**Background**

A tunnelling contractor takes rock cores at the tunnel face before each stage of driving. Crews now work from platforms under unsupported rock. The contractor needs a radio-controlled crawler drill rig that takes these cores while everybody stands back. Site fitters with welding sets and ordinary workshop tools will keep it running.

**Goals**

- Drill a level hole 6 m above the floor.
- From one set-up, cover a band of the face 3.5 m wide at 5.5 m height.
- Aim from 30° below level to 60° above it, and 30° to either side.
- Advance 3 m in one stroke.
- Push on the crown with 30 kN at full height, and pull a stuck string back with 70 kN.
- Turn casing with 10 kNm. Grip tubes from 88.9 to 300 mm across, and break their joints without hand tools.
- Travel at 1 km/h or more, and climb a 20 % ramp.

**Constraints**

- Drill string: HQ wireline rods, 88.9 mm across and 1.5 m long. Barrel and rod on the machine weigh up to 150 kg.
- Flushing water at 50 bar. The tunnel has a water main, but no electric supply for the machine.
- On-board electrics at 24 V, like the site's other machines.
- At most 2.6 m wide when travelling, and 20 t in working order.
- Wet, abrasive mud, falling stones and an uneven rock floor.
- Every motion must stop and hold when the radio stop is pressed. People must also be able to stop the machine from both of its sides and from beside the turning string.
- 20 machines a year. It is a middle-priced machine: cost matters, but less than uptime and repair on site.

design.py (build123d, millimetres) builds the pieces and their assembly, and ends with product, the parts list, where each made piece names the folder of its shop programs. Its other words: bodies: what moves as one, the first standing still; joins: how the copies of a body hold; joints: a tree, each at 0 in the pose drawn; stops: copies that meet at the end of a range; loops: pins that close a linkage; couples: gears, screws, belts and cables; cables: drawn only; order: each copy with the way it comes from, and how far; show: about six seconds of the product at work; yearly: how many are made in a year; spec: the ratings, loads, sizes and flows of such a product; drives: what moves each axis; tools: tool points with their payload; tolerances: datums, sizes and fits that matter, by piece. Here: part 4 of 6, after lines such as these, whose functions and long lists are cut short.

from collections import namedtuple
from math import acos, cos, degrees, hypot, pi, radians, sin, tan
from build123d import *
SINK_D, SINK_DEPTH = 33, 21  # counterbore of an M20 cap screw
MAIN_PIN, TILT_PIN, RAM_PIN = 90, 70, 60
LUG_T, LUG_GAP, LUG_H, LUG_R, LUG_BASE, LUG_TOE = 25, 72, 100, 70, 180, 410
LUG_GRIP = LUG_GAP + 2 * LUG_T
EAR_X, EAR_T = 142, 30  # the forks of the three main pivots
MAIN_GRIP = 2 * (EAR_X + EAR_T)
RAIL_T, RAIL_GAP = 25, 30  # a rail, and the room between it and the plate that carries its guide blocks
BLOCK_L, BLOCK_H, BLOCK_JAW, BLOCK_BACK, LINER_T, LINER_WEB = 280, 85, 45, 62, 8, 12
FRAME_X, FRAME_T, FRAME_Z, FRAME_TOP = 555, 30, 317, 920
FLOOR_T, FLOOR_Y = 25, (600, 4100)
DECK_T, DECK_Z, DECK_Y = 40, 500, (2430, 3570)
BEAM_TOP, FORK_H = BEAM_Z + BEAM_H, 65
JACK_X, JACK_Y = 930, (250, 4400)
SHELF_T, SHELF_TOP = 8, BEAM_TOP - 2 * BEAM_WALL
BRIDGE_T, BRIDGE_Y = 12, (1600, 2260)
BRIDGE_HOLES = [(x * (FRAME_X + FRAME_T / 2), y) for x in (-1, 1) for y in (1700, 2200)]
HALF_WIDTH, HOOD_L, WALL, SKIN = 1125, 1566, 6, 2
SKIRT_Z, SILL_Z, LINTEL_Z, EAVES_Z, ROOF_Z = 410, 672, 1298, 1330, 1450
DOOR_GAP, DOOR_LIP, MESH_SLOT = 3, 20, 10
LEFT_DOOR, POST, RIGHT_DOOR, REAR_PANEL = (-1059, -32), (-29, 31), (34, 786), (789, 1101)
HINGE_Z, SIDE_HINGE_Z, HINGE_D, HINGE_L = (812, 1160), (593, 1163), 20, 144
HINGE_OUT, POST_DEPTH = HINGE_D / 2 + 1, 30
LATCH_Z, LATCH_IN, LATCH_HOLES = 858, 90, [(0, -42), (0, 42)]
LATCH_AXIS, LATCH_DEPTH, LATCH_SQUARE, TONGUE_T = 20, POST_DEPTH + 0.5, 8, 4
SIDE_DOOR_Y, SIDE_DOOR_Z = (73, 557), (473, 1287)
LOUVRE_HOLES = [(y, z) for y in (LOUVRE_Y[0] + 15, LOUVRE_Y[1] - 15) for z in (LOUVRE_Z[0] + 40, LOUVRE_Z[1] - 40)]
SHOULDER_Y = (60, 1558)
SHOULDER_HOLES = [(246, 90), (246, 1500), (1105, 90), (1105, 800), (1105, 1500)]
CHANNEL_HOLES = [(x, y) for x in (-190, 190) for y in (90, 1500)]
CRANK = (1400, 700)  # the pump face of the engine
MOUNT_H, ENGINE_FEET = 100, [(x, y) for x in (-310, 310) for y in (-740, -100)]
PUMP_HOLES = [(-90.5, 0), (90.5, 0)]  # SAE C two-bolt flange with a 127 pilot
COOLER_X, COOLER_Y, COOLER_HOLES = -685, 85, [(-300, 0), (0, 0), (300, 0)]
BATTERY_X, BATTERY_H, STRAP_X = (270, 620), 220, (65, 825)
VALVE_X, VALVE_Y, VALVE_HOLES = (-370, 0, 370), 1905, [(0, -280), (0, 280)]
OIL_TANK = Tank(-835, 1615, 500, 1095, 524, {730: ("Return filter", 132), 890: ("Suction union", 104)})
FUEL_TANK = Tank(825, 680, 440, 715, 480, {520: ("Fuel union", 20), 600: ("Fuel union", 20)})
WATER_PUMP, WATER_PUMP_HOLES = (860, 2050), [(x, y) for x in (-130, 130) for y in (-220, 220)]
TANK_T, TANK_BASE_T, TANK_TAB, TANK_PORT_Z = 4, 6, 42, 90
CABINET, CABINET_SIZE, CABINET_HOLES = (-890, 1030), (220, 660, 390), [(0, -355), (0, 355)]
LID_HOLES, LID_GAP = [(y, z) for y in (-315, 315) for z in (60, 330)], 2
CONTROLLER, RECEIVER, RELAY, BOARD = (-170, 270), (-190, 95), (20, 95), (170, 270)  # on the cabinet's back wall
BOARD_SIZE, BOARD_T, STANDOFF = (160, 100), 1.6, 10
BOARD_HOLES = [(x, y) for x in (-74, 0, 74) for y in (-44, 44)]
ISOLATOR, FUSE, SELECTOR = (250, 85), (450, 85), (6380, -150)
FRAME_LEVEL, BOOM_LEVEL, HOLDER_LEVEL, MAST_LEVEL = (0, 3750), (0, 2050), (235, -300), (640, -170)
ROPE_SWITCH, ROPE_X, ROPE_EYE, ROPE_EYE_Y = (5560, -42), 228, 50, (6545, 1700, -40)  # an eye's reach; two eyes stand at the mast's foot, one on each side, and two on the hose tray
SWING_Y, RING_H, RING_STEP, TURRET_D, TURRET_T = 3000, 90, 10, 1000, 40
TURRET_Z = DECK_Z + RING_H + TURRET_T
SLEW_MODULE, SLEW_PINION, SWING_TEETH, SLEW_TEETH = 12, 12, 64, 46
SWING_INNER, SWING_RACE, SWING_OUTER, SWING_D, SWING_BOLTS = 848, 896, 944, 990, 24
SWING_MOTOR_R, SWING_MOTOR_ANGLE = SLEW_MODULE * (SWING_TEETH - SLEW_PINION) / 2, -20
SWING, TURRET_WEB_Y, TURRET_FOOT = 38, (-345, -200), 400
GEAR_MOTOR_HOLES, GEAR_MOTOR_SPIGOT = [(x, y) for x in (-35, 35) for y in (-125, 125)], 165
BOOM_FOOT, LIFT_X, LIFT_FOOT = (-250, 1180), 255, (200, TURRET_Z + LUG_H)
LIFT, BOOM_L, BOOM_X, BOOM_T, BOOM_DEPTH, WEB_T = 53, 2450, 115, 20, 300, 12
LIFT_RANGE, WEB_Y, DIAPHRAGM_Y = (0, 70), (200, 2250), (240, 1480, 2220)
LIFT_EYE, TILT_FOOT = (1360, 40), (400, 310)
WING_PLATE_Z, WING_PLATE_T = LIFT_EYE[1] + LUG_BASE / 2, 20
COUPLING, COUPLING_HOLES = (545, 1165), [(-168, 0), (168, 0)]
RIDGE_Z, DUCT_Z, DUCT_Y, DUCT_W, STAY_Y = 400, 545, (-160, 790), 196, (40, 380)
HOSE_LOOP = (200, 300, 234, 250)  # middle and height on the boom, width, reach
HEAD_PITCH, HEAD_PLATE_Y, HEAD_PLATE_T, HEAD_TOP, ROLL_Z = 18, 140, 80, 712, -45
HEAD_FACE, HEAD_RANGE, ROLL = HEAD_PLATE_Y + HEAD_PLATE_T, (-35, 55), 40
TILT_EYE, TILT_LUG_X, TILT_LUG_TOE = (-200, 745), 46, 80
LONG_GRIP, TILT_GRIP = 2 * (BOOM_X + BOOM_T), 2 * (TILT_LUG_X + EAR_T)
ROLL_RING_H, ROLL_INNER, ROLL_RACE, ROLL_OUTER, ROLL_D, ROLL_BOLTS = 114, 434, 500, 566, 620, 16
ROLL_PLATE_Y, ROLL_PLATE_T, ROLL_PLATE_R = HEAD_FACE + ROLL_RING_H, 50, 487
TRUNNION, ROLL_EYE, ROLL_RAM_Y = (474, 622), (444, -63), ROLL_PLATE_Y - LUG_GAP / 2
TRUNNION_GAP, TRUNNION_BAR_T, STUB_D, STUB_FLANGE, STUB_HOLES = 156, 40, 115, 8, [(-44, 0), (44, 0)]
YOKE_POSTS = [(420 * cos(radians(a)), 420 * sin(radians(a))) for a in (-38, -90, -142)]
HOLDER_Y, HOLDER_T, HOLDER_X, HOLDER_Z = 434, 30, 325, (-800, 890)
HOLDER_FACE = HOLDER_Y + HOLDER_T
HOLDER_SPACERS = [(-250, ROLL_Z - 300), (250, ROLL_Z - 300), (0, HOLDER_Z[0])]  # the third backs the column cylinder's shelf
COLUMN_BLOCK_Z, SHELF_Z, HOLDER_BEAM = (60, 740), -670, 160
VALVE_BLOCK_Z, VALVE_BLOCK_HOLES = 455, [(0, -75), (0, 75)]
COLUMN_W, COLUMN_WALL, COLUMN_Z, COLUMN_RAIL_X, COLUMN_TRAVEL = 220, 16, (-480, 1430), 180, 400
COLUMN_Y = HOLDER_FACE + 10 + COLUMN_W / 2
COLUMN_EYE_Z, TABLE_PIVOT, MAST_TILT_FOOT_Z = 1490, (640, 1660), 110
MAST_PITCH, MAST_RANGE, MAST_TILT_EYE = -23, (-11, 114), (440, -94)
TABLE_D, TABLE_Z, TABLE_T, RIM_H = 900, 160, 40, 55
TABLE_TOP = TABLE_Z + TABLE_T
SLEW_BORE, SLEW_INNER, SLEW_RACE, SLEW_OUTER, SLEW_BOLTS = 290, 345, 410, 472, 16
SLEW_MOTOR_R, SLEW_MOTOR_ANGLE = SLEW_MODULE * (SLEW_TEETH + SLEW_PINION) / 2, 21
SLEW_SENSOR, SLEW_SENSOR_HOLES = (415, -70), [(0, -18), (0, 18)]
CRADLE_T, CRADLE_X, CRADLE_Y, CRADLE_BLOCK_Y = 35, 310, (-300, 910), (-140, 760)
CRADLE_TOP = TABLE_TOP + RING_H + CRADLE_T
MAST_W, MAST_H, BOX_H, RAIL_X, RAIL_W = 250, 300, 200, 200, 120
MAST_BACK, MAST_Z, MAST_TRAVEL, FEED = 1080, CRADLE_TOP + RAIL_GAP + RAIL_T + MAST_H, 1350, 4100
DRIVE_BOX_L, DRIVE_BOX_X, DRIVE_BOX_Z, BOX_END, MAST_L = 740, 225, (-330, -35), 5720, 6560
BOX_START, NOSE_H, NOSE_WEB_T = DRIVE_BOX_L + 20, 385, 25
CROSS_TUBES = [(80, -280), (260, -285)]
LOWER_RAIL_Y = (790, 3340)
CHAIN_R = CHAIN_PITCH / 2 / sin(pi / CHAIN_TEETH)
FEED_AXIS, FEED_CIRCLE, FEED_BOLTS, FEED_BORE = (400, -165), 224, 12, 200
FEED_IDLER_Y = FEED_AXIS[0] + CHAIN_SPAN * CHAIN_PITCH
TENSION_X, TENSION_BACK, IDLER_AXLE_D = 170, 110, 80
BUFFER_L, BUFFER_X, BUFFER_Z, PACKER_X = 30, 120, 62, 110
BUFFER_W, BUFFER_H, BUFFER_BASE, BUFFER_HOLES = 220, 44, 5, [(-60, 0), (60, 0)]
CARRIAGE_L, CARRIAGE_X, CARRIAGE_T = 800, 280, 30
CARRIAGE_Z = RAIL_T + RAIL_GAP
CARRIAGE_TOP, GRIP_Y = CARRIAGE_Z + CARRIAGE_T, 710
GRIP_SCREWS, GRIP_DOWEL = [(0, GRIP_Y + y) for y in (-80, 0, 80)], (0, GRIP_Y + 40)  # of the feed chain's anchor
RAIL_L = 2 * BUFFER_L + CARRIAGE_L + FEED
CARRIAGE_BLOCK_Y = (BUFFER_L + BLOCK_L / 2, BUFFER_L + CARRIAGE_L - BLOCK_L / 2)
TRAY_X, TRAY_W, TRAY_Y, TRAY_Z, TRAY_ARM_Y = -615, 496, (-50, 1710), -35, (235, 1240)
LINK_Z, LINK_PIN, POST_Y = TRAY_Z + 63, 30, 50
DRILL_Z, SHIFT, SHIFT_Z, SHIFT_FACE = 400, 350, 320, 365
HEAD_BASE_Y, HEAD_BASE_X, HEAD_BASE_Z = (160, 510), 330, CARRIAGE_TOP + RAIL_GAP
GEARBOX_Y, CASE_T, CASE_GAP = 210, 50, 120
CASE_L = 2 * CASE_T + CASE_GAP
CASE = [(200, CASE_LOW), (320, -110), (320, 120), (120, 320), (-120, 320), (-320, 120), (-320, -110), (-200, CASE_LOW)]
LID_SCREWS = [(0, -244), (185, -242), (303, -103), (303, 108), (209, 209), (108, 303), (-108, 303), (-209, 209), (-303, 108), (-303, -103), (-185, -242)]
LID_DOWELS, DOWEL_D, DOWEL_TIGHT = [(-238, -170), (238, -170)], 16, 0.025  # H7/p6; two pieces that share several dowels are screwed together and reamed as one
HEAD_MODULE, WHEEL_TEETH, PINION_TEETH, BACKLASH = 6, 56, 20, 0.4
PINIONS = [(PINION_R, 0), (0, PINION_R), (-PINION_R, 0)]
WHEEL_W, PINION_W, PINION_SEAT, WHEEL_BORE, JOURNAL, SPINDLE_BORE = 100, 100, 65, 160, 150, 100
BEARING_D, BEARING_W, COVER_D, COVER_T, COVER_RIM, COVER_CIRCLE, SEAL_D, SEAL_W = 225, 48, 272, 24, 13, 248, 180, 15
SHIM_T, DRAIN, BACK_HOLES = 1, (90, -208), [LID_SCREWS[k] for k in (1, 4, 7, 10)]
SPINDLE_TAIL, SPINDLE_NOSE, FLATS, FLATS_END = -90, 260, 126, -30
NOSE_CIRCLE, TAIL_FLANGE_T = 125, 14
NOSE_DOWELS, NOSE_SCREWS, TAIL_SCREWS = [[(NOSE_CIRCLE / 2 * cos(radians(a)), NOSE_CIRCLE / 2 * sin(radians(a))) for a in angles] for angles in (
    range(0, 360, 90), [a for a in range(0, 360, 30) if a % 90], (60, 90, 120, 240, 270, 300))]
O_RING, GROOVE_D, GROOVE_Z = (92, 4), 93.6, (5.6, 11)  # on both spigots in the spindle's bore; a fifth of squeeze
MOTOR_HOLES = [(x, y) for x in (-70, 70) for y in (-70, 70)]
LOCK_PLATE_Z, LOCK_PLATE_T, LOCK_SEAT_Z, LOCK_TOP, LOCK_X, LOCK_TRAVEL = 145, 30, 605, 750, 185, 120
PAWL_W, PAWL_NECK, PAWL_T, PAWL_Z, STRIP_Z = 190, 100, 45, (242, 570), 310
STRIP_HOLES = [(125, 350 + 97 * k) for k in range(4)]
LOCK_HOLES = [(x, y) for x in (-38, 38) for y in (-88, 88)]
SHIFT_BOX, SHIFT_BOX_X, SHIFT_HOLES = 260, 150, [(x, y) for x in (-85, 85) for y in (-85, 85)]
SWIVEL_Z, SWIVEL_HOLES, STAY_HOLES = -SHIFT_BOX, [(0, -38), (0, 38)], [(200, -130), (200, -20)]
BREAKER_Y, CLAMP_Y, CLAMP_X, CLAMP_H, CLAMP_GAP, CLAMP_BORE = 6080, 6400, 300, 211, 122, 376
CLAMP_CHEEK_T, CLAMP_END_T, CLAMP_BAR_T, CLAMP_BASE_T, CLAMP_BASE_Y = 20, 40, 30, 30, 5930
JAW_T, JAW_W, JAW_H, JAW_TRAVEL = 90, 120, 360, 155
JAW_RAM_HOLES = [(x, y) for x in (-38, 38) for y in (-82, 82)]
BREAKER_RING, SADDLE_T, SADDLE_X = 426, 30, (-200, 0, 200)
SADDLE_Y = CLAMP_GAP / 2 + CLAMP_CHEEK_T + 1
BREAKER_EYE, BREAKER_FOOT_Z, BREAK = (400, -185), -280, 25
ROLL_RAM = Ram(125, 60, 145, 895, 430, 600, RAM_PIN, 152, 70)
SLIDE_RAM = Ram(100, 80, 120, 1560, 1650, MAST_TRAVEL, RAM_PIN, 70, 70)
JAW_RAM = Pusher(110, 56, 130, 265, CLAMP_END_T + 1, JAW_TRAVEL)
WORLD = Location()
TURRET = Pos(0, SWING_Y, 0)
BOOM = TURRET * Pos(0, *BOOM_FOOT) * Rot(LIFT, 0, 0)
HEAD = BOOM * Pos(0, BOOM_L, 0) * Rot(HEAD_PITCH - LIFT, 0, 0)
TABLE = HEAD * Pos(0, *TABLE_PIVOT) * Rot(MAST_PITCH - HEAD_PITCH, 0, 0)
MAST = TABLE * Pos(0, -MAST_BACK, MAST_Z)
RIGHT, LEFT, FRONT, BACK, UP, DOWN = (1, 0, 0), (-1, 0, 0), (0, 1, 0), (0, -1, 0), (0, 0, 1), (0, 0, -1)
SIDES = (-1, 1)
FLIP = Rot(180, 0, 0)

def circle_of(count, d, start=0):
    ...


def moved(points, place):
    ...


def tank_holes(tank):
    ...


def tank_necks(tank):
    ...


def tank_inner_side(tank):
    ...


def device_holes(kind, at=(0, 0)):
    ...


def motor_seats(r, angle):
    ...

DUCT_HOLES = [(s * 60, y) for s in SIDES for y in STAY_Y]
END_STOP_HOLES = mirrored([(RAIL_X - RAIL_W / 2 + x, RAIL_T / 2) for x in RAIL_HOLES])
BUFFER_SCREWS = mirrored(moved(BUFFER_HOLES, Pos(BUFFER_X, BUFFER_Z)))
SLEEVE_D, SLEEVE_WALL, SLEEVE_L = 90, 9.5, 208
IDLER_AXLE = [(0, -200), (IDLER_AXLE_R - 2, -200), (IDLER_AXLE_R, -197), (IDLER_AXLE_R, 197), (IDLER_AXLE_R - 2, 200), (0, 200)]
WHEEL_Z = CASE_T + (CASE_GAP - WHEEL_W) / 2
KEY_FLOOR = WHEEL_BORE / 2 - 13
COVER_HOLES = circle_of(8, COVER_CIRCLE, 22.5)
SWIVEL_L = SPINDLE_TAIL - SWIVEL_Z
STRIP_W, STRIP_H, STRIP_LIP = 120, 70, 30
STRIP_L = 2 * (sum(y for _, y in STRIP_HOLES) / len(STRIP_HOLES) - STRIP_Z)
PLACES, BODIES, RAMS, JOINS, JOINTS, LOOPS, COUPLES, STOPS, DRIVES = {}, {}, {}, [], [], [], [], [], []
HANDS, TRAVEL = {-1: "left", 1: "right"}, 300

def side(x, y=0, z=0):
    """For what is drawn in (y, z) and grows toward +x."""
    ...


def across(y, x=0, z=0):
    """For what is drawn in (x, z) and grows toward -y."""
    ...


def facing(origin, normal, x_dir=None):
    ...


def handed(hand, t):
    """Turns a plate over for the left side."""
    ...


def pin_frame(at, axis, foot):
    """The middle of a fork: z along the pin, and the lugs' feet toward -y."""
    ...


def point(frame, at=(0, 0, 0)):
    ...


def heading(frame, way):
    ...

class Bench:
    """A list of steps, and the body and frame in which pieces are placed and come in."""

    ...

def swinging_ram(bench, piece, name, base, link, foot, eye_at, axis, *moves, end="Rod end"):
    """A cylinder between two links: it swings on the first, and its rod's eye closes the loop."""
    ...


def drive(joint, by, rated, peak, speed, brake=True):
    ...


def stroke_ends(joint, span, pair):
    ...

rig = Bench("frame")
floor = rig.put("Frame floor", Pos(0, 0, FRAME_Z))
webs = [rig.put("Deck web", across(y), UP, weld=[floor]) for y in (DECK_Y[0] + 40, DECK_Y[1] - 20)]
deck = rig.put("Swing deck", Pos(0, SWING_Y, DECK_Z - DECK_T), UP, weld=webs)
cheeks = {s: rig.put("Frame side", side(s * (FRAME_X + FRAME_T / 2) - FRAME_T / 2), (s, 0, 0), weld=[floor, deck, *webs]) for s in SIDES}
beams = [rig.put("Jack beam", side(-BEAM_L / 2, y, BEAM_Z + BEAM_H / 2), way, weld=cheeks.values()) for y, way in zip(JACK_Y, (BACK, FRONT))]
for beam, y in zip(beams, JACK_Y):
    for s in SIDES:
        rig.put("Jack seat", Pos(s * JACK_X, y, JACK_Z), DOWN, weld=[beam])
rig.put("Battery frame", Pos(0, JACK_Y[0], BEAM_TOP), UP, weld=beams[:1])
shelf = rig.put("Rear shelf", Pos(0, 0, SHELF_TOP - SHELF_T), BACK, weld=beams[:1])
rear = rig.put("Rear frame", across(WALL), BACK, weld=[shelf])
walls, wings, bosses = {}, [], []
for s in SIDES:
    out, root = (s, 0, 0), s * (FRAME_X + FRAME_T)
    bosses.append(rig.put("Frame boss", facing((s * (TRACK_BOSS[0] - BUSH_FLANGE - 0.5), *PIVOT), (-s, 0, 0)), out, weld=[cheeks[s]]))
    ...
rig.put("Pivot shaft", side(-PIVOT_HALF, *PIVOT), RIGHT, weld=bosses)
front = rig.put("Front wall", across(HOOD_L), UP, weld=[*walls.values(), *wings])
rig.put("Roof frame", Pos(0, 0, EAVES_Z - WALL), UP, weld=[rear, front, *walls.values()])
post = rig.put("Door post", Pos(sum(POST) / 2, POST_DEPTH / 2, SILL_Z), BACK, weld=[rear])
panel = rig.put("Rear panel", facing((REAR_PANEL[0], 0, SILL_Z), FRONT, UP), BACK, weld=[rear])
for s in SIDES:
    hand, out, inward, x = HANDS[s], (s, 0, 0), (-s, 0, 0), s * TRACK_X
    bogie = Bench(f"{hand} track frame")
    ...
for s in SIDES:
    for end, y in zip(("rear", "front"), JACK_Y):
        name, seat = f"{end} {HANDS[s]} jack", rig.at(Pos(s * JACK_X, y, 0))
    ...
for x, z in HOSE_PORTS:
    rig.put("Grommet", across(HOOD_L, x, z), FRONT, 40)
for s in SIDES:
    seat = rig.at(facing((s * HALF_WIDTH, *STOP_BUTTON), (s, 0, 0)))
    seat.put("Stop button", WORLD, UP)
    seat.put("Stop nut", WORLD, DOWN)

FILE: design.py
rig.screws("Engine mount", moved(ENGINE_FEET, Pos(0, CRANK[0])), FRAME_Z + FLOOR_T)
rig.put("Engine", Pos(0, *CRANK), UP)
rig.screws("Bolt M16x40", moved(ENGINE_FEET, Pos(0, CRANK[0])), FRAME_Z + FLOOR_T + MOUNT_H + 20)
PUMPS = facing((0, *CRANK), FRONT, LEFT)
rig.put("Pumps", PUMPS, (0, 200, 0), (0, 0, 800))
rig.at(PUMPS).screws("Bolt M16x40", PUMP_HOLES, 20)
COOLER = Pos(COOLER_X, COOLER_Y, SHELF_TOP)
rig.put("Cooler", COOLER, (0, 0, 30), (0, -400, 0))
rig.at(COOLER).screws("Bolt M12x25", COOLER_HOLES, -SHELF_T, under=True)
for x in BATTERY_X:
    rig.put("Battery", Pos(x, JACK_Y[0], BEAM_TOP), UP)
rig.put("Battery strap", Pos(0, JACK_Y[0], BEAM_TOP + BATTERY_H), UP)
rig.screws("Battery bolt", [(x, JACK_Y[0]) for x in STRAP_X], BEAM_TOP + BATTERY_H + 8)
for kind, tank, necks in (("Oil", OIL_TANK, ("Tank plug", "Tank plug")), ("Fuel", FUEL_TANK, ("Filler", "Breather"))):
    box = rig.aside(Pos(tank.x, tank.y, FRAME_TOP + TANK_BASE_T))
    base = box.put(f"{kind} tank base", Pos(0, 0, -TANK_BASE_T))
    wall = box.put(f"{kind} tank side", side(tank_inner_side(tank) - TANK_T * (tank.x < 0)), UP, weld=[base])
    shell = box.put(f"{kind} tank shell", WORLD, UP, weld=[base, wall])
    for y, way in ((0, BACK), (tank.length + TANK_T, FRONT)):
        box.put(f"{kind} tank end", across(y), way, weld=[base, wall, shell])
    for neck, at in zip(necks, tank_necks(tank)):
        box.put(neck, Pos(*at, tank.height), UP, weld=[shell])
    for y, (fitting, _) in tank.ports.items():
        inward = (2 * tank_inner_side(tank) / tank.width, 0, 0)
        box.put(fitting, facing((tank_inner_side(tank), y, TANK_PORT_Z), inward), inward, weld=[wall])
    rig.take(box, f"{kind.lower()} tank", UP)
    rig.on(frame=box.frame).screws("Bolt M12x20", tank_holes(tank))
seat = rig.at(Pos(*WATER_PUMP, FRAME_TOP))
seat.put("Water pump", WORLD, UP)
seat.screws("Bolt M12x25", WATER_PUMP_HOLES, 12)
rig.put("Valve bridge", Pos(0, 0, FRAME_TOP), UP)
rig.screws("Bolt M12x25", BRIDGE_HOLES, FRAME_TOP + BRIDGE_T)
for x in VALVE_X:
    seat = rig.at(Pos(x, VALVE_Y, FRAME_TOP + BRIDGE_T))
    seat.put("Valve bank", WORLD, UP)
    seat.screws("Bolt M12x25", VALVE_HOLES, 12)


# Electrics
def fit_device(bench, kind, place, *path):
    bench.at(place).put(kind.capitalize(), WORLD, *path or [UP])
    bench.at(place).screws("Screw M6x12", device_holes(kind), 4, path=path)


def on_back_wall(at):
    return facing((CABINET_SIZE[0] / 2 - 12, *at), LEFT, BACK)


cabinet = rig.aside(Pos(*CABINET, FRAME_TOP))
shell = cabinet.put("Cabinet")
for kind, at in (("controller", CONTROLLER), ("receiver", RECEIVER), ("relay", RELAY)):
    fit_device(cabinet, kind, on_back_wall(at))
seat = cabinet.at(on_back_wall(BOARD))
seat.screws("Standoff", BOARD_HOLES)
seat.put("Distribution board", Pos(0, 0, STANDOFF), UP)
seat.screws("Screw M3x6", BOARD_HOLES, STANDOFF + BOARD_T)
cabinet.put("Cable entry", side(CABINET_SIZE[0] / 2), RIGHT, 40)
JOINS.append([cabinet.put("Lid gasket", side(-CABINET_SIZE[0] / 2 - LID_GAP - 1), LEFT), shell, "glue"])
seat = cabinet.at(side(-CABINET_SIZE[0] / 2 - LID_GAP - SKIN))
seat.put("Cabinet lid", WORLD, DOWN)
seat.screws("Button screw M8x12", LID_HOLES, under=True)
rig.take(cabinet, "cabinet", UP)
rig.on(frame=cabinet.frame).screws("Bolt M12x20", CABINET_HOLES, 6)
fit_device(rig, "inclinometer", Pos(*FRAME_LEVEL, FRAME_Z + FLOOR_T))
for kind, at in (("isolator", ISOLATOR), ("fuse", FUSE)):
    fit_device(rig, kind, Pos(*at, SHELF_TOP), (0, 0, 100), (0, -300, 0))


# Doors and roof
def hang_door(body, name, place, width, sill, hinged_at, hinge_z, jambs, swing, meets):
    """The door hangs on two weld-on hinges; it shuts against a stop, and its latch's tongue turns behind the post or striker."""
    inward, free_edge, knob = 1 if hinged_at == 0 else -1, width - hinged_at, f"{body} latch"
    stop = rig.at(place).put("Door stop", facing((LATCH_Z - sill + 100, free_edge + inward * (DOOR_GAP - 10), SKIN + 10), RIGHT), DOWN, weld=jambs[1:])
    door = Bench(body, place)
    leaf = door.put(name)
    if name == "Left door":
        door.put("Door mesh", Pos(0, 0, SKIN), UP, weld=[leaf])
    latch = door.at(facing((LATCH_Z - sill, free_edge - inward * LATCH_IN, 0), DOWN, (0, inward, 0)))
    pair = latch.unit("Latch", "Latch handle", knob, WORLD, UP, spin=Pos(LATCH_AXIS, 0))
    latch.screws("Screw M5x8", LATCH_HOLES, -SKIN, under=True)
    rig.take(door, leaf.lower(), heading(place, DOWN))
    tongue = rig.on(knob, latch.frame * Pos(LATCH_AXIS, 0, -LATCH_DEPTH - TONGUE_T))
    way_in = (0, 0, -50 if name == "Side door" else -100), (-90, 0, 0), heading(tongue.frame.inverse(), (0, 0, 700))  # a fitter opens the door for this
    tongue.put("Latch tongue", WORLD, *way_in)
    tongue.put("Screw M6x12", FLIP, *way_in)
    tongue.joint(knob, "hinge", body, (0, 0, 0), UP, (0, 90), holds_by=pair)
    for z in hinge_z:
        seat = rig.at(place * facing((z - sill, hinged_at - inward * DOOR_GAP / 2, -HINGE_OUT), RIGHT, FRONT))
        pin_half, socket_half = seat.unit("Hinge pin half", "Hinge socket half", body, Rot(0, 0, 45 + 45 * inward), BACK, spin=Rot(0, 0, -90 * inward))
        JOINS.extend([[pin_half, jambs[0], "weld"], [socket_half, leaf, "weld"]])
    seat.joint(body, "hinge", "frame", (0, 0, 0), (0, 0, -inward), (0, swing), moves=body, holds_by="hand", after={knob: 90}, lifts_off=True)
    STOPS.extend([{"joint": body, "at": 0, "between": [leaf, stop]}, {"joint": body, "at": swing, "between": [leaf if meets == rear else pair[0], meets]}])


DOOR_Z, SIDE_DOOR_W, RIGHT_DOOR_W = SILL_Z + DOOR_GAP, SIDE_DOOR_Y[1] - SIDE_DOOR_Y[0], RIGHT_DOOR[1] - RIGHT_DOOR[0]
hang_door("left door", "Left door", facing((LEFT_DOOR[0], 0, DOOR_Z), FRONT, UP), LEFT_DOOR[1] - LEFT_DOOR[0], DOOR_Z, 0, HINGE_Z, [rear, post], 199.3, rear)
hang_door("right door", "Right door", facing((RIGHT_DOOR[0], 0, DOOR_Z), FRONT, UP), RIGHT_DOOR_W, DOOR_Z, RIGHT_DOOR_W, HINGE_Z, [panel, post], 183.7, rear)

for s, swing, meets in zip(SIDES, (197.4, 181.6), (rear, "Louvre panel-2")):
    hang_door(f"{HANDS[s]} side door", "Side door", facing((s * HALF_WIDTH, SIDE_DOOR_Y[s < 0], SIDE_DOOR_Z[0]), (-s, 0, 0), UP), SIDE_DOOR_W, SIDE_DOOR_Z[0], SIDE_DOOR_W,
              SIDE_HINGE_Z, [walls[s]] * 2, swing, meets)
    seat = rig.at(side(s * (HALF_WIDTH + SKIN / 2) - SKIN / 2))
    seat.put("Louvre panel", WORLD, (0, 0, s))
    seat.screws("Button screw M6x8", LOUVRE_HOLES, SKIN * (s > 0), under=s < 0)
roof = rig.at(Pos(0, 0, EAVES_Z))
for s, ends in zip(SIDES, (("Grille end", "Plain end"), ("Vent end", "Fin end"))):
    shoulder = roof.aside()
    cover = shoulder.put(f"{HANDS[s].title()} shoulder")
    for end, y, way in zip(ends, (SHOULDER_Y[0], SHOULDER_Y[1] + SKIN), (BACK, FRONT)):
        shoulder.put(end, across(y) * handed(s, SKIN), way, weld=[cover])
    roof.take(shoulder, f"{HANDS[s]} shoulder", UP)
    roof.screws("Button screw M6x8", [(s * x, y) for x, y in SHOULDER_HOLES], SKIN)
roof.put("Roof channel", WORLD, UP)
roof.screws("Button screw M6x8", CHANNEL_HOLES, SKIN)


# Turret
def fit_gear_motors(bench, joint, seats, phases, ring, ratio, base):
    for hand, seat, phase in zip(("right", "left"), seats, phases):
        name, mount = f"{hand} {joint} pinion", bench.at(seat)
        pair = mount.unit("Gear motor", "Gear motor pinion", name, WORLD, UP, spin=Rot(0, 0, phase))
        mount.screws("Screw M20x60", GEAR_MOTOR_HOLES, 22, room=400)
        bench.joint(name, "hinge", base, point(seat), UP, moves=name)
        COUPLES.append({"follows": name, "drive": joint, "ratio": ratio, "between": [pair[1], ring]})
    return pair


seat = rig.on(frame=TURRET * Pos(0, 0, DECK_Z))
swing_ring, _ = seat.unit("Swing ring inner", "Swing ring outer", "turret", WORLD, UP)
seat.screws("Screw M20x90", circle_of(SWING_BOLTS, SWING_INNER), RING_H - RING_STEP - SINK_DEPTH)
turret = Bench("turret", TURRET)
disc_plate = turret.put("Turret plate", Pos(0, 0, TURRET_Z - TURRET_T))
webs = [turret.put("Turret web", across(y), UP, weld=[disc_plate]) for y in TURRET_WEB_Y]
LIFT_FOOTS = {s: pin_frame((s * LIFT_X, *LIFT_FOOT), (s, 0, 0), DOWN) for s in SIDES}
for s in SIDES:
    turret.lugs(LIFT_FOOTS[s], [disc_plate])
    turret.put("Turret cheek", side(s * (EAR_X + EAR_T / 2) - EAR_T / 2), UP, weld=[disc_plate, *webs])
rig.take(turret, "turret", UP)
turret = rig.on("turret", TURRET)
turret.screws("Bolt M20x80", circle_of(SWING_BOLTS, SWING_OUTER), TURRET_Z)
turret.joint("swing", "hinge", "frame", (0, 0, TURRET_Z), UP, (-SWING, SWING))
motor = fit_gear_motors(turret, "swing", [at * Pos(0, 0, TURRET_Z) for at in motor_seats(SWING_MOTOR_R, SWING_MOTOR_ANGLE)],
                        [-a * SWING_TEETH / SLEW_PINION for a in (SWING_MOTOR_ANGLE, 180 - SWING_MOTOR_ANGLE)], swing_ring, -SWING_TEETH / SLEW_PINION, "turret")
drive("swing", motor, 130000, 145000, 3)

# Boom
boom = Bench("boom", BOOM)
lower = boom.put("Boom web", Pos(0, 0, -BOOM_DEPTH / 2))
ribs = [boom.put("Boom diaphragm", across(y), UP, weld=[lower]) for y in DIAPHRAGM_Y]
upper = boom.put("Boom web", Pos(0, 0, BOOM_DEPTH / 2 - WEB_T), UP, weld=ribs)
cheeks = {s: boom.put("Boom side", side(s * (BOOM_X + BOOM_T / 2) - BOOM_T / 2), (s, 0, 0), weld=[lower, upper]) for s in SIDES}
LIFT_EYES = {s: pin_frame((s * LIFT_X, *LIFT_EYE), (s, 0, 0), FRONT) for s in SIDES}
for s in SIDES:
    out, top = (s, 0, 0), WING_PLATE_Z + WING_PLATE_T
    gusset = boom.put("Lift gusset", across(LIFT_EYE[0] + LUG_H + 25) * handed(s, 25), out, weld=[cheeks[s]])
    boom.put("Brace", Pos(s * (BOOM_X + BOOM_T), LIFT_EYE[0] + LUG_H + 25, LIFT_EYE[1] - LUG_BASE / 2) * handed(s, 20), out, weld=[cheeks[s], gusset])
    boom.lugs(LIFT_EYES[s], [gusset])
    wing = boom.put("Lift wing", Pos(0, 0, WING_PLATE_Z) * handed(s, WING_PLATE_T), UP, weld=[cheeks[s], gusset])
    boom.put("Bulkhead plate", Pos(0, 0, top) * handed(s, 10), UP, weld=[wing])
    boom.put("Hose loop", Pos(s * (BOOM_X + BOOM_T), *HOSE_LOOP[:2]) * handed(s, 0), out, weld=[cheeks[s]])
    seat = boom.at(Pos(s * COUPLING[0], COUPLING[1], top))
    seat.put("Multi coupling", WORLD, DOWN)
    seat.screws("Bolt M8x25", COUPLING_HOLES, 10)
for y in STAY_Y:
    boom.put("Duct stay", across(y + 10), UP, weld=cheeks.values())
for y in (0, BOOM_L):
    boom.boss(y, 0, cheeks.values())
for s in SIDES:
    ram = swinging_ram(rig, "Lift ram", f"{HANDS[s]} lift", "turret", "boom", point(TURRET * LIFT_FOOTS[s]), point(BOOM * LIFT_EYES[s]), RIGHT, UP)
    turret.pin(LIFT_FOOTS[s])
rig.take(boom, "boom", heading(BOOM, FRONT))
turret.pin(side(0, *BOOM_FOOT), "Main pin", MAIN_PIN, MAIN_GRIP)
boom = rig.on("boom", BOOM)
for s in SIDES:
    boom.pin(LIFT_EYES[s])
BOOM_SENSOR = facing((*BOOM_LEVEL, -BOOM_DEPTH / 2), DOWN)
fit_device(boom, "inclinometer", BOOM_SENSOR)
boom.joint("lift", "hinge", "turret", (0, 0, 0), RIGHT, (LIFT_RANGE[0] - LIFT, LIFT_RANGE[1] - LIFT))
drive("lift", ram, 370000, 415000, 3)

# Roll plate and column holder
roll = Bench("roll", HEAD)
ROLL_FACE = across(ROLL_PLATE_Y, z=ROLL_Z)
round_plate = roll.put("Roll plate", ROLL_FACE * Pos(0, 0, -ROLL_PLATE_T))
posts = [roll.put("Yoke post", ROLL_FACE * Pos(*at), BACK, weld=[round_plate]) for at in YOKE_POSTS]
roll.put("Roll yoke", ROLL_FACE * Pos(0, 0, LUG_GAP), BACK, weld=posts)
spacers = [roll.put("Holder spacer", Pos(x, (HOLDER_Y + ROLL_PLATE_Y + ROLL_PLATE_T) / 2, z), FRONT, weld=[round_plate]) for x, z in HOLDER_SPACERS]
holder = roll.put("Holder plate", across(HOLDER_FACE), FRONT, weld=spacers)
shelf = roll.put("Holder shelf", Pos(0, 0, SHELF_Z - 30), FRONT, weld=[holder])
for s in SIDES:
    roll.put("Holder beam", Pos(s * (HOLDER_X - 25), HOLDER_FACE + HOLDER_BEAM / 2, -200), FRONT, weld=[holder])
    roll.put("Holder gusset", side(s * 50 - 10), FRONT, weld=[holder, shelf])
COLUMN_FOOT = pin_frame((0, COLUMN_Y, SHELF_Z + LUG_H), RIGHT, DOWN)
roll.lugs(COLUMN_FOOT, [shelf])
ROLL_RING = facing((0, HEAD_FACE, ROLL_Z), FRONT)
roll.on("head").unit("Roll ring outer", "Roll ring inner", "roll", ROLL_RING, BACK)
roll.at(ROLL_RING).screws("Screw M20x110", circle_of(ROLL_BOLTS, ROLL_INNER), RING_STEP + SINK_DEPTH, under=True)

# Boom head
head = Bench("head", HEAD)
face = head.put("Head plate", across(HEAD_FACE))
for s in SIDES:
    head.put("Head ear", side(s * (EAR_X + EAR_T / 2) - EAR_T / 2), BACK, weld=[face])
    head.put("Tilt lug", side(s * (TILT_LUG_X + EAR_T / 2) - EAR_T / 2), BACK, weld=[face])
webs = [head.put("Trunnion web", side(s * 200 - 12.5), FRONT, weld=[face]) for s in SIDES]
head.put("Trunnion bar", across(HEAD_FACE + TRUNNION_GAP + TRUNNION_BAR_T), FRONT, weld=webs)
head.take(roll, "roll plate", FRONT)
head.at(ROLL_RING).screws("Bolt M20x120", circle_of(ROLL_BOLTS, ROLL_OUTER), -HEAD_PLATE_T, under=True)
roll = head.on("roll")
roll.joint("roll", "hinge", "head", (0, HEAD_FACE, ROLL_Z), FRONT, (-ROLL, ROLL))
for s in SIDES:
    name, trunnion = f"{HANDS[s]} roll", (s * TRUNNION[0], ROLL_RAM_Y, TRUNNION[1])
    fork = across(ROLL_RAM_Y, s * ROLL_EYE[0], ROLL_Z + ROLL_EYE[1])
    ram = swinging_ram(head, "Roll ram", name, "head", "roll", point(HEAD, trunnion), point(HEAD * fork), heading(HEAD, (0, s, 0)), FRONT)
    seat = head.on(f"{name} barrel", RAMS[name] * facing((0, ROLL_RAM.tube / 2 + 6, -VALVE_BLOCK_Z), FRONT))
    seat.put("Load valve", WORLD, UP)
    seat.screws("Screw M8x30", VALVE_BLOCK_HOLES, 20)
    for stub, way, grip in (("Rear stub", BACK, HEAD_PLATE_T), ("Front stub", FRONT, TRUNNION_BAR_T)):
        seat = head.at(facing(trunnion, way) * Pos(0, 0, TRUNNION_GAP / 2 + grip))
        seat.put(stub, WORLD, UP)
        seat.screws("Bolt M10x25", STUB_HOLES, STUB_FLANGE)
    roll.pin(fork)
drive("roll", ram, 175000, 200000, 3)
seats = [facing((s * COLUMN_RAIL_X, HOLDER_FACE, z), FRONT, (s, 0, 0)) for s in SIDES for z in COLUMN_BLOCK_Z]
for seat in seats:
    roll.guide(seat)
roll.guide_screws(seats)
HOLDER_SENSOR = facing((HOLDER_LEVEL[0], HOLDER_FACE, HOLDER_LEVEL[1]), FRONT, LEFT)
fit_device(roll, "inclinometer", HOLDER_SENSOR)
rig.take(head, "boom head", heading(HEAD, FRONT))
head, roll = rig.on("head", HEAD), rig.on("roll", HEAD)
head.pin(side(0) * Rot(0, 0, 90), "Main pin", MAIN_PIN, MAIN_GRIP)
head.joint("head tilt", "hinge", "boom", (0, 0, 0), RIGHT, HEAD_RANGE)
ram = swinging_ram(rig, "Tilt ram", "tilt", "boom", "head", point(BOOM, (0, *TILT_FOOT)), point(HEAD, (0, *TILT_EYE)), RIGHT, (0, 0, 170), (0, -400, 0), end="Tilt rod end")
boom.pin(side(0, *TILT_FOOT), "Long pin", TILT_PIN, LONG_GRIP)
head.pin(side(0, *TILT_EYE) * Rot(0, 0, 60), "Tilt pin", TILT_PIN, TILT_GRIP)
drive("head tilt", ram, 210000, 235000, 3)
duct = boom.aside(Pos(0, 0, DUCT_Z))
duct.put("Hose saddle", Pos(0, 0, -8), DOWN, weld=[duct.put("Hose duct")])
boom.take(duct, "hose duct", UP)
boom.screws("Button screw M8x12", DUCT_HOLES, DUCT_Z + 3)

# Column
ram = swinging_ram(rig, "Column ram", "column", "roll", "column", point(HEAD * COLUMN_FOOT), point(HEAD, (0, COLUMN_Y, COLUMN_EYE_Z)), RIGHT, FRONT, end="Column rod end")
roll.pin(COLUMN_FOOT)
column = Bench("column", HEAD)
tube = column.put("Column tube", Pos(0, COLUMN_Y, COLUMN_Z[0]))
for s in SIDES:
    column.put("Column rail", Pos(s * (COLUMN_RAIL_X + COLUMN_W / 2) / 2, HOLDER_FACE + RAIL_GAP + RAIL_T / 2, COLUMN_Z[0]), (s, 0, 0), weld=[tube])
forks = [column.put("Column fork", side(s * (COLUMN_W + LUG_T) / 2 - LUG_T / 2), (s, 0, 0), weld=[tube]) for s in SIDES]
MAST_TILT_FOOT = pin_frame((0, COLUMN_Y + COLUMN_W / 2 + LUG_H, MAST_TILT_FOOT_Z), RIGHT, BACK)
column.lugs(MAST_TILT_FOOT, [tube], "Long lug")
column.boss(*TABLE_PIVOT, forks)
roll.take(column, "column", UP)
column = rig.on("column", HEAD)
column.pin(side(0, COLUMN_Y, COLUMN_EYE_Z), "Long pin", TILT_PIN, LONG_GRIP)
column.joint("column slide", "slide", "roll", (0, COLUMN_Y, COLUMN_BLOCK_Z[1]), UP, (0, COLUMN_TRAVEL))
stroke_ends("column slide", (0, COLUMN_TRAVEL), ram)
drive("column slide", ram, 110000, 140000, 50)

# Slew table
table = Bench("table", TABLE)
disc_plate = table.put("Table plate", Pos(0, 0, TABLE_Z))
table.put("Table rim", Pos(0, 0, TABLE_TOP), UP, weld=[disc_plate])
ears = [table.put("Table ear", side(s * (EAR_X + EAR_T / 2) - EAR_T / 2), DOWN, weld=[disc_plate]) for s in SIDES]
table.put("Table brace", Pos(0, 0, TABLE_Z - 40), DOWN, weld=[disc_plate, *ears])
for x in (-LUG_GRIP / 2, LUG_GAP / 2):
    table.put("Table lever", side(x), DOWN, weld=[disc_plate])
seat = table.at(Pos(*SLEW_SENSOR, TABLE_Z))
seat.put("Slew sensor", WORLD, DOWN)
seat.screws("Bolt M8x25", SLEW_SENSOR_HOLES, -8, under=True)
column.take(table, "slew table", UP)
table = rig.on("table", TABLE)
table.pin(side(0) * Rot(0, 0, 180), "Main pin", MAIN_PIN, MAIN_GRIP)
table.joint("mast tilt", "hinge", "column", (0, 0, 0), RIGHT, MAST_RANGE)
ram = swinging_ram(rig, "Mast tilt ram", "mast tilt", "column", "table", point(HEAD * MAST_TILT_FOOT), point(TABLE, (0, *MAST_TILT_EYE)), RIGHT, FRONT)
column.pin(MAST_TILT_FOOT)
table.pin(side(0, *MAST_TILT_EYE) * Rot(0, 0, 180))
drive("mast tilt", ram, 115000, 130000, 3)

# Cradle
cradle = Bench("cradle", TABLE)
bed = cradle.put("Cradle plate", Pos(0, 0, CRADLE_TOP - CRADLE_T))
for s in SIDES:
    cradle.put("Cradle rib", side(s * (CRADLE_X - 20) - 15, 0, CRADLE_TOP), UP, weld=[bed])
SLIDE_FOOT = pin_frame((0, CRADLE_Y[1] + 30 + LUG_H, MAST_Z - MAST_H - LUG_H), RIGHT, BACK)
cradle.lugs(SLIDE_FOOT, [cradle.put("Cradle end", across(CRADLE_Y[1] + 30, z=CRADLE_TOP), FRONT, weld=[bed])])
_, slew_ring = cradle.on("table").unit("Slew ring inner", "Slew ring outer", "cradle", Pos(0, 0, TABLE_TOP), DOWN)
cradle.screws("Screw M20x90", circle_of(SLEW_BOLTS, SLEW_OUTER), TABLE_TOP + RING_STEP + SINK_DEPTH, under=True)
table.take(cradle, "cradle", UP)
table.screws("Screw M20x90", circle_of(SLEW_BOLTS, SLEW_INNER), TABLE_TOP + RING_H - RING_STEP - SINK_DEPTH)
cradle = rig.on("cradle", TABLE)
cradle.joint("mast slew", "hinge", "table", (0, 0, TABLE_TOP), UP, (-180, 180))
motor = fit_gear_motors(table, "mast slew", [at * Pos(0, 0, TABLE_Z) * FLIP for at in motor_seats(SLEW_MOTOR_R, SLEW_MOTOR_ANGLE)],
                        [((90 - a) * SLEW_TEETH - 180) / SLEW_PINION for a in (SLEW_MOTOR_ANGLE, 180 - SLEW_MOTOR_ANGLE)], slew_ring, -SLEW_TEETH / SLEW_PINION, "table")
drive("mast slew", motor, 95000, 105000, 5)

# Mast
mast = Bench("mast", MAST)
tube = mast.put("Mast tube", facing((0, BOX_START, BOX_H / 2 - MAST_H), FRONT))
upstands = {s: mast.put("Mast upstand", facing((s * (MAST_W / 2 - 30), BOX_START, (BOX_H - MAST_H) / 2), FRONT), UP, weld=[tube]) for s in SIDES}
bulkhead = mast.put("Mast bulkhead", across(BOX_START), BACK, weld=[tube, *upstands.values()])
inner = [mast.put("Drive floor", Pos(0, 0, DRIVE_BOX_Z[0]), BACK, weld=[bulkhead])]
cheeks, noses, rails = {}, {}, []
for s in SIDES:
    out, rail_x = (s, 0, 0), s * (RAIL_X - RAIL_W / 2)
    cheeks[s] = mast.put("Drive cheek", side(s * (DRIVE_BOX_X + 10) - 10), out, weld=[bulkhead, *inner])
    if s < 0:
        inner += [mast.put("Cross tube", side(-DRIVE_BOX_X, *at), RIGHT, weld=[cheeks[s]]) for at in CROSS_TUBES]
    cover = mast.put("Drive roof", Pos(0, 0, DRIVE_BOX_Z[1] - 12) * handed(s, 12), UP, weld=[cheeks[s], bulkhead])
    packer = mast.put("Rail packer", facing((s * PACKER_X, 0, DRIVE_BOX_Z[1] / 2), FRONT), UP, weld=[cover, bulkhead])
    rails.append(mast.put("Upper rail", facing((rail_x, 0, RAIL_T / 2), FRONT), UP, weld=[packer, upstands[s]]))
    mast.put("Lower rail", facing((rail_x, LOWER_RAIL_Y[0], -MAST_H - RAIL_T / 2), FRONT), DOWN, weld=[tube])
    noses[s] = mast.put("Nose cheek", side(s * (MAST_W / 2 + 10) - 10), out, weld=[tube, upstands[s]])
    mast.put("Tension block", across(FEED_IDLER_Y - TENSION_BACK + 30, z=FEED_AXIS[1]) * handed(s, 30), out, weld=[noses[s]])
mast.put("Front stop", across(RAIL_L + 20), UP, weld=[*rails, *upstands.values()])
web = mast.put("Nose web", across(BREAKER_Y + NOSE_WEB_T / 2), UP, weld=noses.values())
base = mast.put("Clamp base", WORLD, UP, weld=[web, *noses.values()])
foot = mast.put("Mast foot", across(MAST_L + 30), FRONT, weld=[base, *noses.values()])
mast.put("Foot spike", facing((0, MAST_L + 30, (CLAMP_BASE_T - MAST_H) / 2), FRONT), FRONT, weld=[foot])
for s in SIDES:
    mast.put("Rope eye", across(ROPE_EYE_Y[0], s * ROPE_X) * Rot(0, 0, 180), DOWN, weld=[base])
SLIDE_EYE = pin_frame((0, point(SLIDE_FOOT)[1] + MAST_BACK + SLIDE_RAM.closed + MAST_TRAVEL, -MAST_H - LUG_H), LEFT, UP)
BREAKER_FOOT = pin_frame((MAST_W / 2 + 20 + LUG_H, BREAKER_Y, BREAKER_FOOT_Z), BACK, LEFT)
mast.lugs(SLIDE_EYE, [tube], "Long lug")
mast.lugs(BREAKER_FOOT, [noses[1]])
arms = [mast.put(name, side(TRAY_X - TRAY_W / 2, y, TRAY_Z - 20), LEFT, weld=[root])
        for name, y, root in zip(("Short tray arm", "Long tray arm"), TRAY_ARM_Y, (cheeks[-1], upstands[-1]))]
arms.append(mast.put("Tray pipe", Pos(0, 0, TRAY_Z - 15), LEFT, weld=[upstands[-1]]))
tray = mast.put("Hose tray", Pos(TRAY_X, 0, TRAY_Z), UP, weld=arms)
for y in ROPE_EYE_Y[1:]:
    mast.put("Rope eye", across(y, TRAY_X - TRAY_W / 2) * Rot(0, 0, 90), LEFT, weld=[tray])


# Clamps
def clamp_frame(bench, weld=()):
    """The bench's frame lies on the drill axis, with y up."""
    bar = bench.put("Clamp bar", facing((0, CLAMP_BAR_T - CLAMP_H, 0), BACK), FRONT, weld=weld)
    ends = [bench.put("Clamp end", facing((s * (CLAMP_X - CLAMP_END_T), 0, 0), (s, 0, 0), UP), (s, 0, 0), weld=[bar]) for s in SIDES]
    top = bench.put("Clamp bar", facing((0, CLAMP_H - CLAMP_BAR_T, 0), FRONT), FRONT, weld=ends)
    return bar, ends, [bench.put("Clamp cheek", Pos(0, 0, s * (CLAMP_GAP + CLAMP_CHEEK_T) / 2 - CLAMP_CHEEK_T / 2), (0, 0, s), weld=[bar, top, *ends]) for s in SIDES]


def fit_jaws(bench, clamp):
    for s in SIDES:
        name, seat = f"{clamp} {HANDS[s]} jaw", bench.at(facing((s * CLAMP_X, 0, 0), (-s, 0, 0), (0, 0, -s)))
        seat.on(name).put("Jaw", Pos(0, 0, JAW_RAM.reach), (0, 0, CLAMP_X - JAW_RAM.reach - JAW_T / 2), (s * 200, 0, 0))
        ram = seat.unit("Jaw ram barrel", "Jaw ram rod", name, WORLD, DOWN)
        seat.screws("Bolt M16x50", JAW_RAM_HOLES, -25, under=True)
        seat.joint(name, "slide", bench.body, (0, 0, 0), UP, (0, JAW_TRAVEL), moves=name)
        stroke_ends(name, (0, JAW_TRAVEL), ram)
        drive(name, ram, 235000, 265000, 30)


clamp = mast.at(across(CLAMP_Y, z=DRILL_Z))
clamp_frame(clamp, [mast.put("Clamp pedestal", Pos(0, CLAMP_Y, CLAMP_BASE_T), UP, weld=[base])])
fit_jaws(clamp, "clamp")
breaker = Bench("breaker", MAST * across(BREAKER_Y, z=DRILL_Z))
bar, ends, cheeks = clamp_frame(breaker)
for z in (-LUG_GRIP / 2, LUG_GAP / 2):
    breaker.put("Breaker arm", Pos(0, 0, z), (1, -1, 0), weld=[bar, ends[1]])
for s, cheek in zip(SIDES, cheeks):
    breaker.put("Breaker ring", facing((0, 0, s * (SADDLE_Y - 1)), (0, 0, s)), (0, 0, s), weld=[cheek])
fit_jaws(breaker, "breaker")
for s in SIDES:
    breaker.on("mast").put("Breaker saddle", Pos(0, 0, s * (SADDLE_Y + SADDLE_T / 2) - SADDLE_T / 2), (0, 0, s))
mast.take(breaker, "breaker", UP)
mast.screws("Bolt M20x60", [(x, BREAKER_Y + s * (SADDLE_Y + SADDLE_T / 2)) for x in SADDLE_X for s in SIDES], under=True)
breaker = mast.on("breaker", breaker.frame)
breaker.joint("breaker", "hinge", "mast", (0, 0, 0), UP, (0, BREAK))
ram = swinging_ram(mast, "Short ram", "breaker", "mast", "breaker", point(MAST * BREAKER_FOOT), point(breaker.frame, BREAKER_EYE), heading(MAST, BACK), FRONT)
mast.pin(BREAKER_FOOT)
breaker.pin(Pos(*BREAKER_EYE) * Rot(0, 0, -90))
drive("breaker", ram, 68000, 85000, 10)


# Feed drive
def fit_buffers(face):
    pads = [face.put("Buffer", Pos(s * BUFFER_X, BUFFER_Z), UP) for s in SIDES]
    face.screws("Bolt M10x25", BUFFER_SCREWS, BUFFER_BASE)
    return pads


FEED_DRIVE, FEED_RETURN = side(0, *FEED_AXIS), side(0, FEED_IDLER_Y, FEED_AXIS[1])
shaft = mast.on("feed sprocket", MAST * FEED_DRIVE)
driver = shaft.put("Feed sprocket", WORLD, FRONT)
feed_motor = mast.unit("Feed motor", "Feed shaft", "feed sprocket", FEED_DRIVE, LEFT)
mast.at(FEED_DRIVE).screws("Bolt M12x40", circle_of(FEED_BOLTS, FEED_CIRCLE), -DRIVE_BOX_X - 38, under=True)
sleeve = shaft.at(Pos(0, 0, 40))
sleeve.put("Feed sleeve", WORLD, UP)
sleeve.at(across(-SLEEVE_D / 2, z=SLEEVE_L / 2)).screws("Set screw M8x10", [(0, 0)])
housing = mast.aside(FEED_DRIVE)
bore = housing.put("Feed housing")
outer, _ = housing.unit("Ball bearing outer", "Ball bearing inner", "feed sprocket", Pos(0, 0, 248), DOWN)
mast.take(housing, "feed housing", RIGHT)
mast.at(FEED_DRIVE).screws("Bolt M12x40", circle_of(6, FEED_CIRCLE), DRIVE_BOX_X + 38)
roller = Bench("feed idler", MAST * FEED_RETURN)
idler = roller.put("Feed idler")
for s in SIDES:
    roller.put("Idler bush", facing((0, 0, s * 35), (0, 0, s)), (0, 0, s), press=[idler])
mast.take(roller, "feed idler", DOWN)
for s in SIDES:
    mast.put("Idler sleeve", facing((s * 40.5, FEED_IDLER_Y, FEED_AXIS[1]), (s, 0, 0)), DOWN)
mast.put("Idler axle", FEED_RETURN, LEFT)
mast.at(FEED_RETURN).screws("Flat nipple", [(0, 0)], IDLER_AXLE[-1][1])
for s in SIDES:
    tensioner = mast.aside(across(FEED_IDLER_Y - TENSION_BACK, s * TENSION_X, FEED_AXIS[1]))
    tensioner.put("Bolt M20x140", Pos(0, 0, 160 - TENSION_BACK))
    tensioner.put("Thin nut M20", WORLD, DOWN, 120)
    mast.take(tensioner, f"{HANDS[s]} tension bolt", BACK, 110)
chain = mast.wind("Feed chain", FEED_DRIVE)
mast.joint("feed sprocket", "hinge", "mast", (0, *FEED_AXIS), LEFT, moves="feed sprocket")
mast.joint("feed idler", "hinge", "mast", (0, FEED_IDLER_Y, FEED_AXIS[1]), LEFT, moves="feed idler")
front_buffers = fit_buffers(mast.at(across(RAIL_L)))
fit_device(mast, "inclinometer", side(DRIVE_BOX_X + 20, *MAST_LEVEL))
fit_device(mast, "selector", facing((-MAST_W / 2 - 20, *SELECTOR), LEFT))
ROPE_SEATS = {s: facing((s * (MAST_W / 2 + 20), *ROPE_SWITCH), (s, 0, 0), (0, s, 0)) for s in SIDES}
for seat in ROPE_SEATS.values():
    fit_device(mast, "rope switch", seat)

# Rotary head
ROTARY = MAST * facing((0, GEARBOX_Y, DRILL_Z), FRONT, LEFT)
rotary = Bench("rotary head", MAST)
case = rotary.on(frame=ROTARY)
base = rotary.put("Head base", Pos(0, 0, HEAD_BASE_Z))
back = case.put("Case back", WORLD, FRONT, weld=[base])
wall = case.put("Case wall", Pos(0, 0, CASE_T), FRONT, weld=[base, back])
upright = case.put("Lock plate", Pos(0, 0, -LOCK_PLATE_T), DOWN, weld=[back])
for s in SIDES:
    case.put("Lock guide", Pos(0, 0, -LOCK_PLATE_T - PAWL_T) * handed(s, PAWL_T), DOWN, weld=[upright])
PAWL_MIDDLE = -LOCK_PLATE_T - 0.5 - PAWL_T / 2
LOCK = facing((0, LOCK_SEAT_Z + 25, PAWL_MIDDLE), BACK, LEFT)
case.put("Lock seat", LOCK, FRONT, weld=[upright])
box = rotary.put("Shift box", side(SHIFT_BOX_X, GEARBOX_Y - SHIFT_BOX / 2, SHIFT_Z), BACK, weld=[back])
rotary.put("Shift plate", side(SHIFT_FACE - 25, POST_Y, SHIFT_Z), RIGHT, weld=[box])


def fit_cover(face, name, *moves):
    cover = case.aside(face * Pos(0, 0, SHIM_T))
    cover.put("Shaft seal", Pos(0, 0, COVER_T - SEAL_W - 1), UP, press=[cover.put("Bearing cover")])
    cover.put("Cover shim", Pos(0, 0, -SHIM_T), DOWN)
    case.take(cover, name, *moves)
    case.at(face).screws("Screw M10x30", COVER_HOLES, SHIM_T + COVER_RIM)


fit_cover(FLIP, "rear cover", (0, 0, -60), (600, 0, 0))
for at in PINIONS:
    case.put("Pinion bush", Pos(*at, CASE_T), UP, press=[back])
spindle = Bench("spindle", ROTARY)
journal = spindle.put("Spindle")
for s in SIDES:
    spindle.put("Wheel key", facing((s * KEY_FLOOR, 0, CASE_L / 2), (s, 0, 0)), (s, 0, 0))
wheel = spindle.put("Gear wheel", Pos(0, 0, WHEEL_Z), DOWN)
spindle.put("Wheel spacer", Pos(0, 0, CASE_T), DOWN)
for place, way in ((Pos(0, 0, CASE_T - BEARING_W), DOWN), (Pos(0, 0, CASE_T + CASE_GAP + BEARING_W) * FLIP, UP)):
    _, cone = spindle.on("rotary head").unit("Taper bearing cup", "Taper bearing cone", "spindle", place, way)
    JOINS.append([cone, journal, "press"])
case.take(spindle, "spindle", UP)
for at in LID_DOWELS:
    case.put("Dowel 16x40", Pos(*at, CASE_T + CASE_GAP - 20), UP, press=[wall])
case.put("Case lid", Pos(0, 0, CASE_T + CASE_GAP), UP)
case.screws("Screw M12x70", LID_SCREWS, CASE_L)
fit_cover(Pos(0, 0, CASE_L), "front cover", UP)
case.at(facing((0, CASE[3][1], CASE_L / 2), FRONT)).screws("Breather plug", [(0, 0)])
case.screws("Drain plug", [DRAIN], CASE_L)
spindle = case.on("spindle")
spindle.joint("spindle", "hinge", "rotary head", (0, 0, 0), UP)

for k, at in enumerate(PINIONS):
    name, phase = f"head pinion {k + 1}", Rot(0, 0, 180 + 90 * k + (90 * k * WHEEL_TEETH + 180) / PINION_TEETH)
    motor = case.aside(Pos(*at, CASE_L))
    head_motor = motor.unit("Head motor", "Head motor shaft", name, WORLD, spin=phase)
    shaft = motor.at(phase).on(name)
    pinion = shaft.put("Pinion", Pos(0, 0, -(CASE_L + PINION_W) / 2), DOWN)
    case.take(motor, f"head motor {k + 1}", UP)
    case.screws("Screw M12x40", moved(MOTOR_HOLES, Pos(*at)), CASE_L + 20)
    shaft.joint(name, "hinge", "rotary head", (0, 0, 0), UP)
    COUPLES.append({"follows": name, "drive": "spindle", "ratio": -WHEEL_TEETH / PINION_TEETH, "between": [pinion, wheel]})
drive("spindle", head_motor, 13000, 16000, 900)
for at in NOSE_DOWELS:
    spindle.put("Dowel 16x40", Pos(*at, SPINDLE_NOSE - 20), UP, press=[journal])
flange = spindle.aside(Pos(0, 0, SPINDLE_NOSE))
flange.put("O-ring", Pos(0, 0, -sum(GROOVE_Z) / 2), DOWN, 30, press=[flange.put("Drive flange")])  # both O-rings are stretched into their grooves
spindle.take(flange, "drive flange", UP)
spindle.screws("Screw M12x50", NOSE_SCREWS, SPINDLE_NOSE + 28)
spindle.put("Lock wheel", Pos(0, 0, SPINDLE_TAIL), DOWN)
swivel = case.aside(Pos(0, 0, SWIVEL_Z))
_, stem = swivel.unit("Swivel body", "Swivel stem", "spindle", WORLD)
swivel.on("spindle").put("O-ring", Pos(0, 0, SWIVEL_L + sum(GROOVE_Z) / 2), UP, 30, press=[stem])
case.take(swivel, "swivel", DOWN)
spindle.screws("Screw M10x30", TAIL_SCREWS, SPINDLE_TAIL - TAIL_FLANGE_T, under=True, room=200)
stay = rotary.at(across(GEARBOX_Y + SWIVEL_Z, z=DRILL_Z))
stay.put("Swivel stay", WORLD, UP)
stay.screws("Screw M10x30", SWIVEL_HOLES, 10)
stay.screws("Screw M10x20", STAY_HOLES, 10)
case.on("lock pawl").put("Lock pawl", Pos(0, 0, PAWL_MIDDLE - PAWL_T / 2), DOWN)
for s in SIDES:
    seat = case.at(facing((s * STRIP_HOLES[0][0], STRIP_Z + STRIP_L / 2, -LOCK_PLATE_T), DOWN, (s, 0, 0)))
    seat.put("Lock strip", WORLD, UP)
    seat.screws("Screw M16x80", [(0, y - STRIP_Z - STRIP_L / 2) for _, y in STRIP_HOLES], STRIP_H - 17)
ram = case.unit("Lock ram barrel", "Lock ram rod", "lock pawl", LOCK, FRONT)
case.at(LOCK).screws("Bolt M12x40", LOCK_HOLES, -25, under=True)
case.at(LOCK).joint("spindle lock", "slide", "rotary head", (0, 0, 0), UP, (0, LOCK_TRAVEL), moves="lock pawl")
stroke_ends("spindle lock", (0, LOCK_TRAVEL), ram)
drive("spindle lock", ram, 40000, 50000, 50)

# Carriage
carriage = Bench("carriage", MAST)
bed = carriage.put("Carriage plate", Pos(0, 0, CARRIAGE_Z))
carriage.put("Carriage post", across(POST_Y + 20), UP, weld=[bed])
grip = carriage.aside()
anchor = grip.put("Chain anchor")
grip.put("Dowel 16x40", Pos(*GRIP_DOWEL, CARRIAGE_Z - 20), UP, press=[anchor])
carriage.take(grip, "chain anchor", DOWN)
carriage.screws("Screw M20x60", GRIP_SCREWS, CARRIAGE_TOP)
seats = [facing((s * RAIL_X, y, CARRIAGE_Z), DOWN, (s, 0, 0)) for s in SIDES for y in CARRIAGE_BLOCK_Y]
seats += [facing((s * BLOCK_L / 2, edge, CARRIAGE_TOP), UP, (0, way, 0)) for s in SIDES for edge, way in zip(HEAD_BASE_Y, SIDES)]
for seat in seats:
    carriage.guide(seat)
carriage.guide_screws(seats)
carriage.take(rotary, "rotary head", RIGHT)
SHIFTER = facing((SHIFT_FACE, POST_Y, SHIFT_Z), LEFT, BACK)
rotary = carriage.on("rotary head")
ram = rotary.unit("Shift ram barrel", "Shift ram rod", "carriage", SHIFTER, RIGHT)
rotary.at(SHIFTER).screws("Bolt M16x45", SHIFT_HOLES, -22, under=True)
rotary.joint("side shift", "slide", "carriage", (0, GEARBOX_Y, HEAD_BASE_Z), RIGHT, (0, SHIFT))  # only while the string is clear of the clamps
stroke_ends("side shift", (0, SHIFT), ram)
drive("side shift", ram, 44000, 52000, 50)
mast.take(carriage, "carriage", BACK)
stop = mast.aside(across(0))
stop.put("End stop")
rear_buffers = fit_buffers(stop.at(Rot(0, 180, 0)))
mast.take(stop, "end stop", BACK)
mast.at(across(0)).screws("Bolt M12x40", END_STOP_HOLES, 20)
carriage = mast.on("carriage")
carriage.joint("feed", "slide", "mast", (0, CARRIAGE_L / 2, RAIL_T), FRONT, (0, FEED))
STOPS.extend({"joint": "feed", "at": end, "between": [bed, buffers[0]]} for end, buffers in ((0, rear_buffers), (FEED, front_buffers)))
COUPLES.append({"follows": "feed sprocket", "drive": "feed", "ratio": degrees(1 / CHAIN_R), "between": [driver, anchor], "belt": chain})
COUPLES.append({"follows": "feed idler", "drive": "feed sprocket", "between": [idler, driver], "belt": chain})
drive("feed", feed_motor, 95000, 97000, 830)
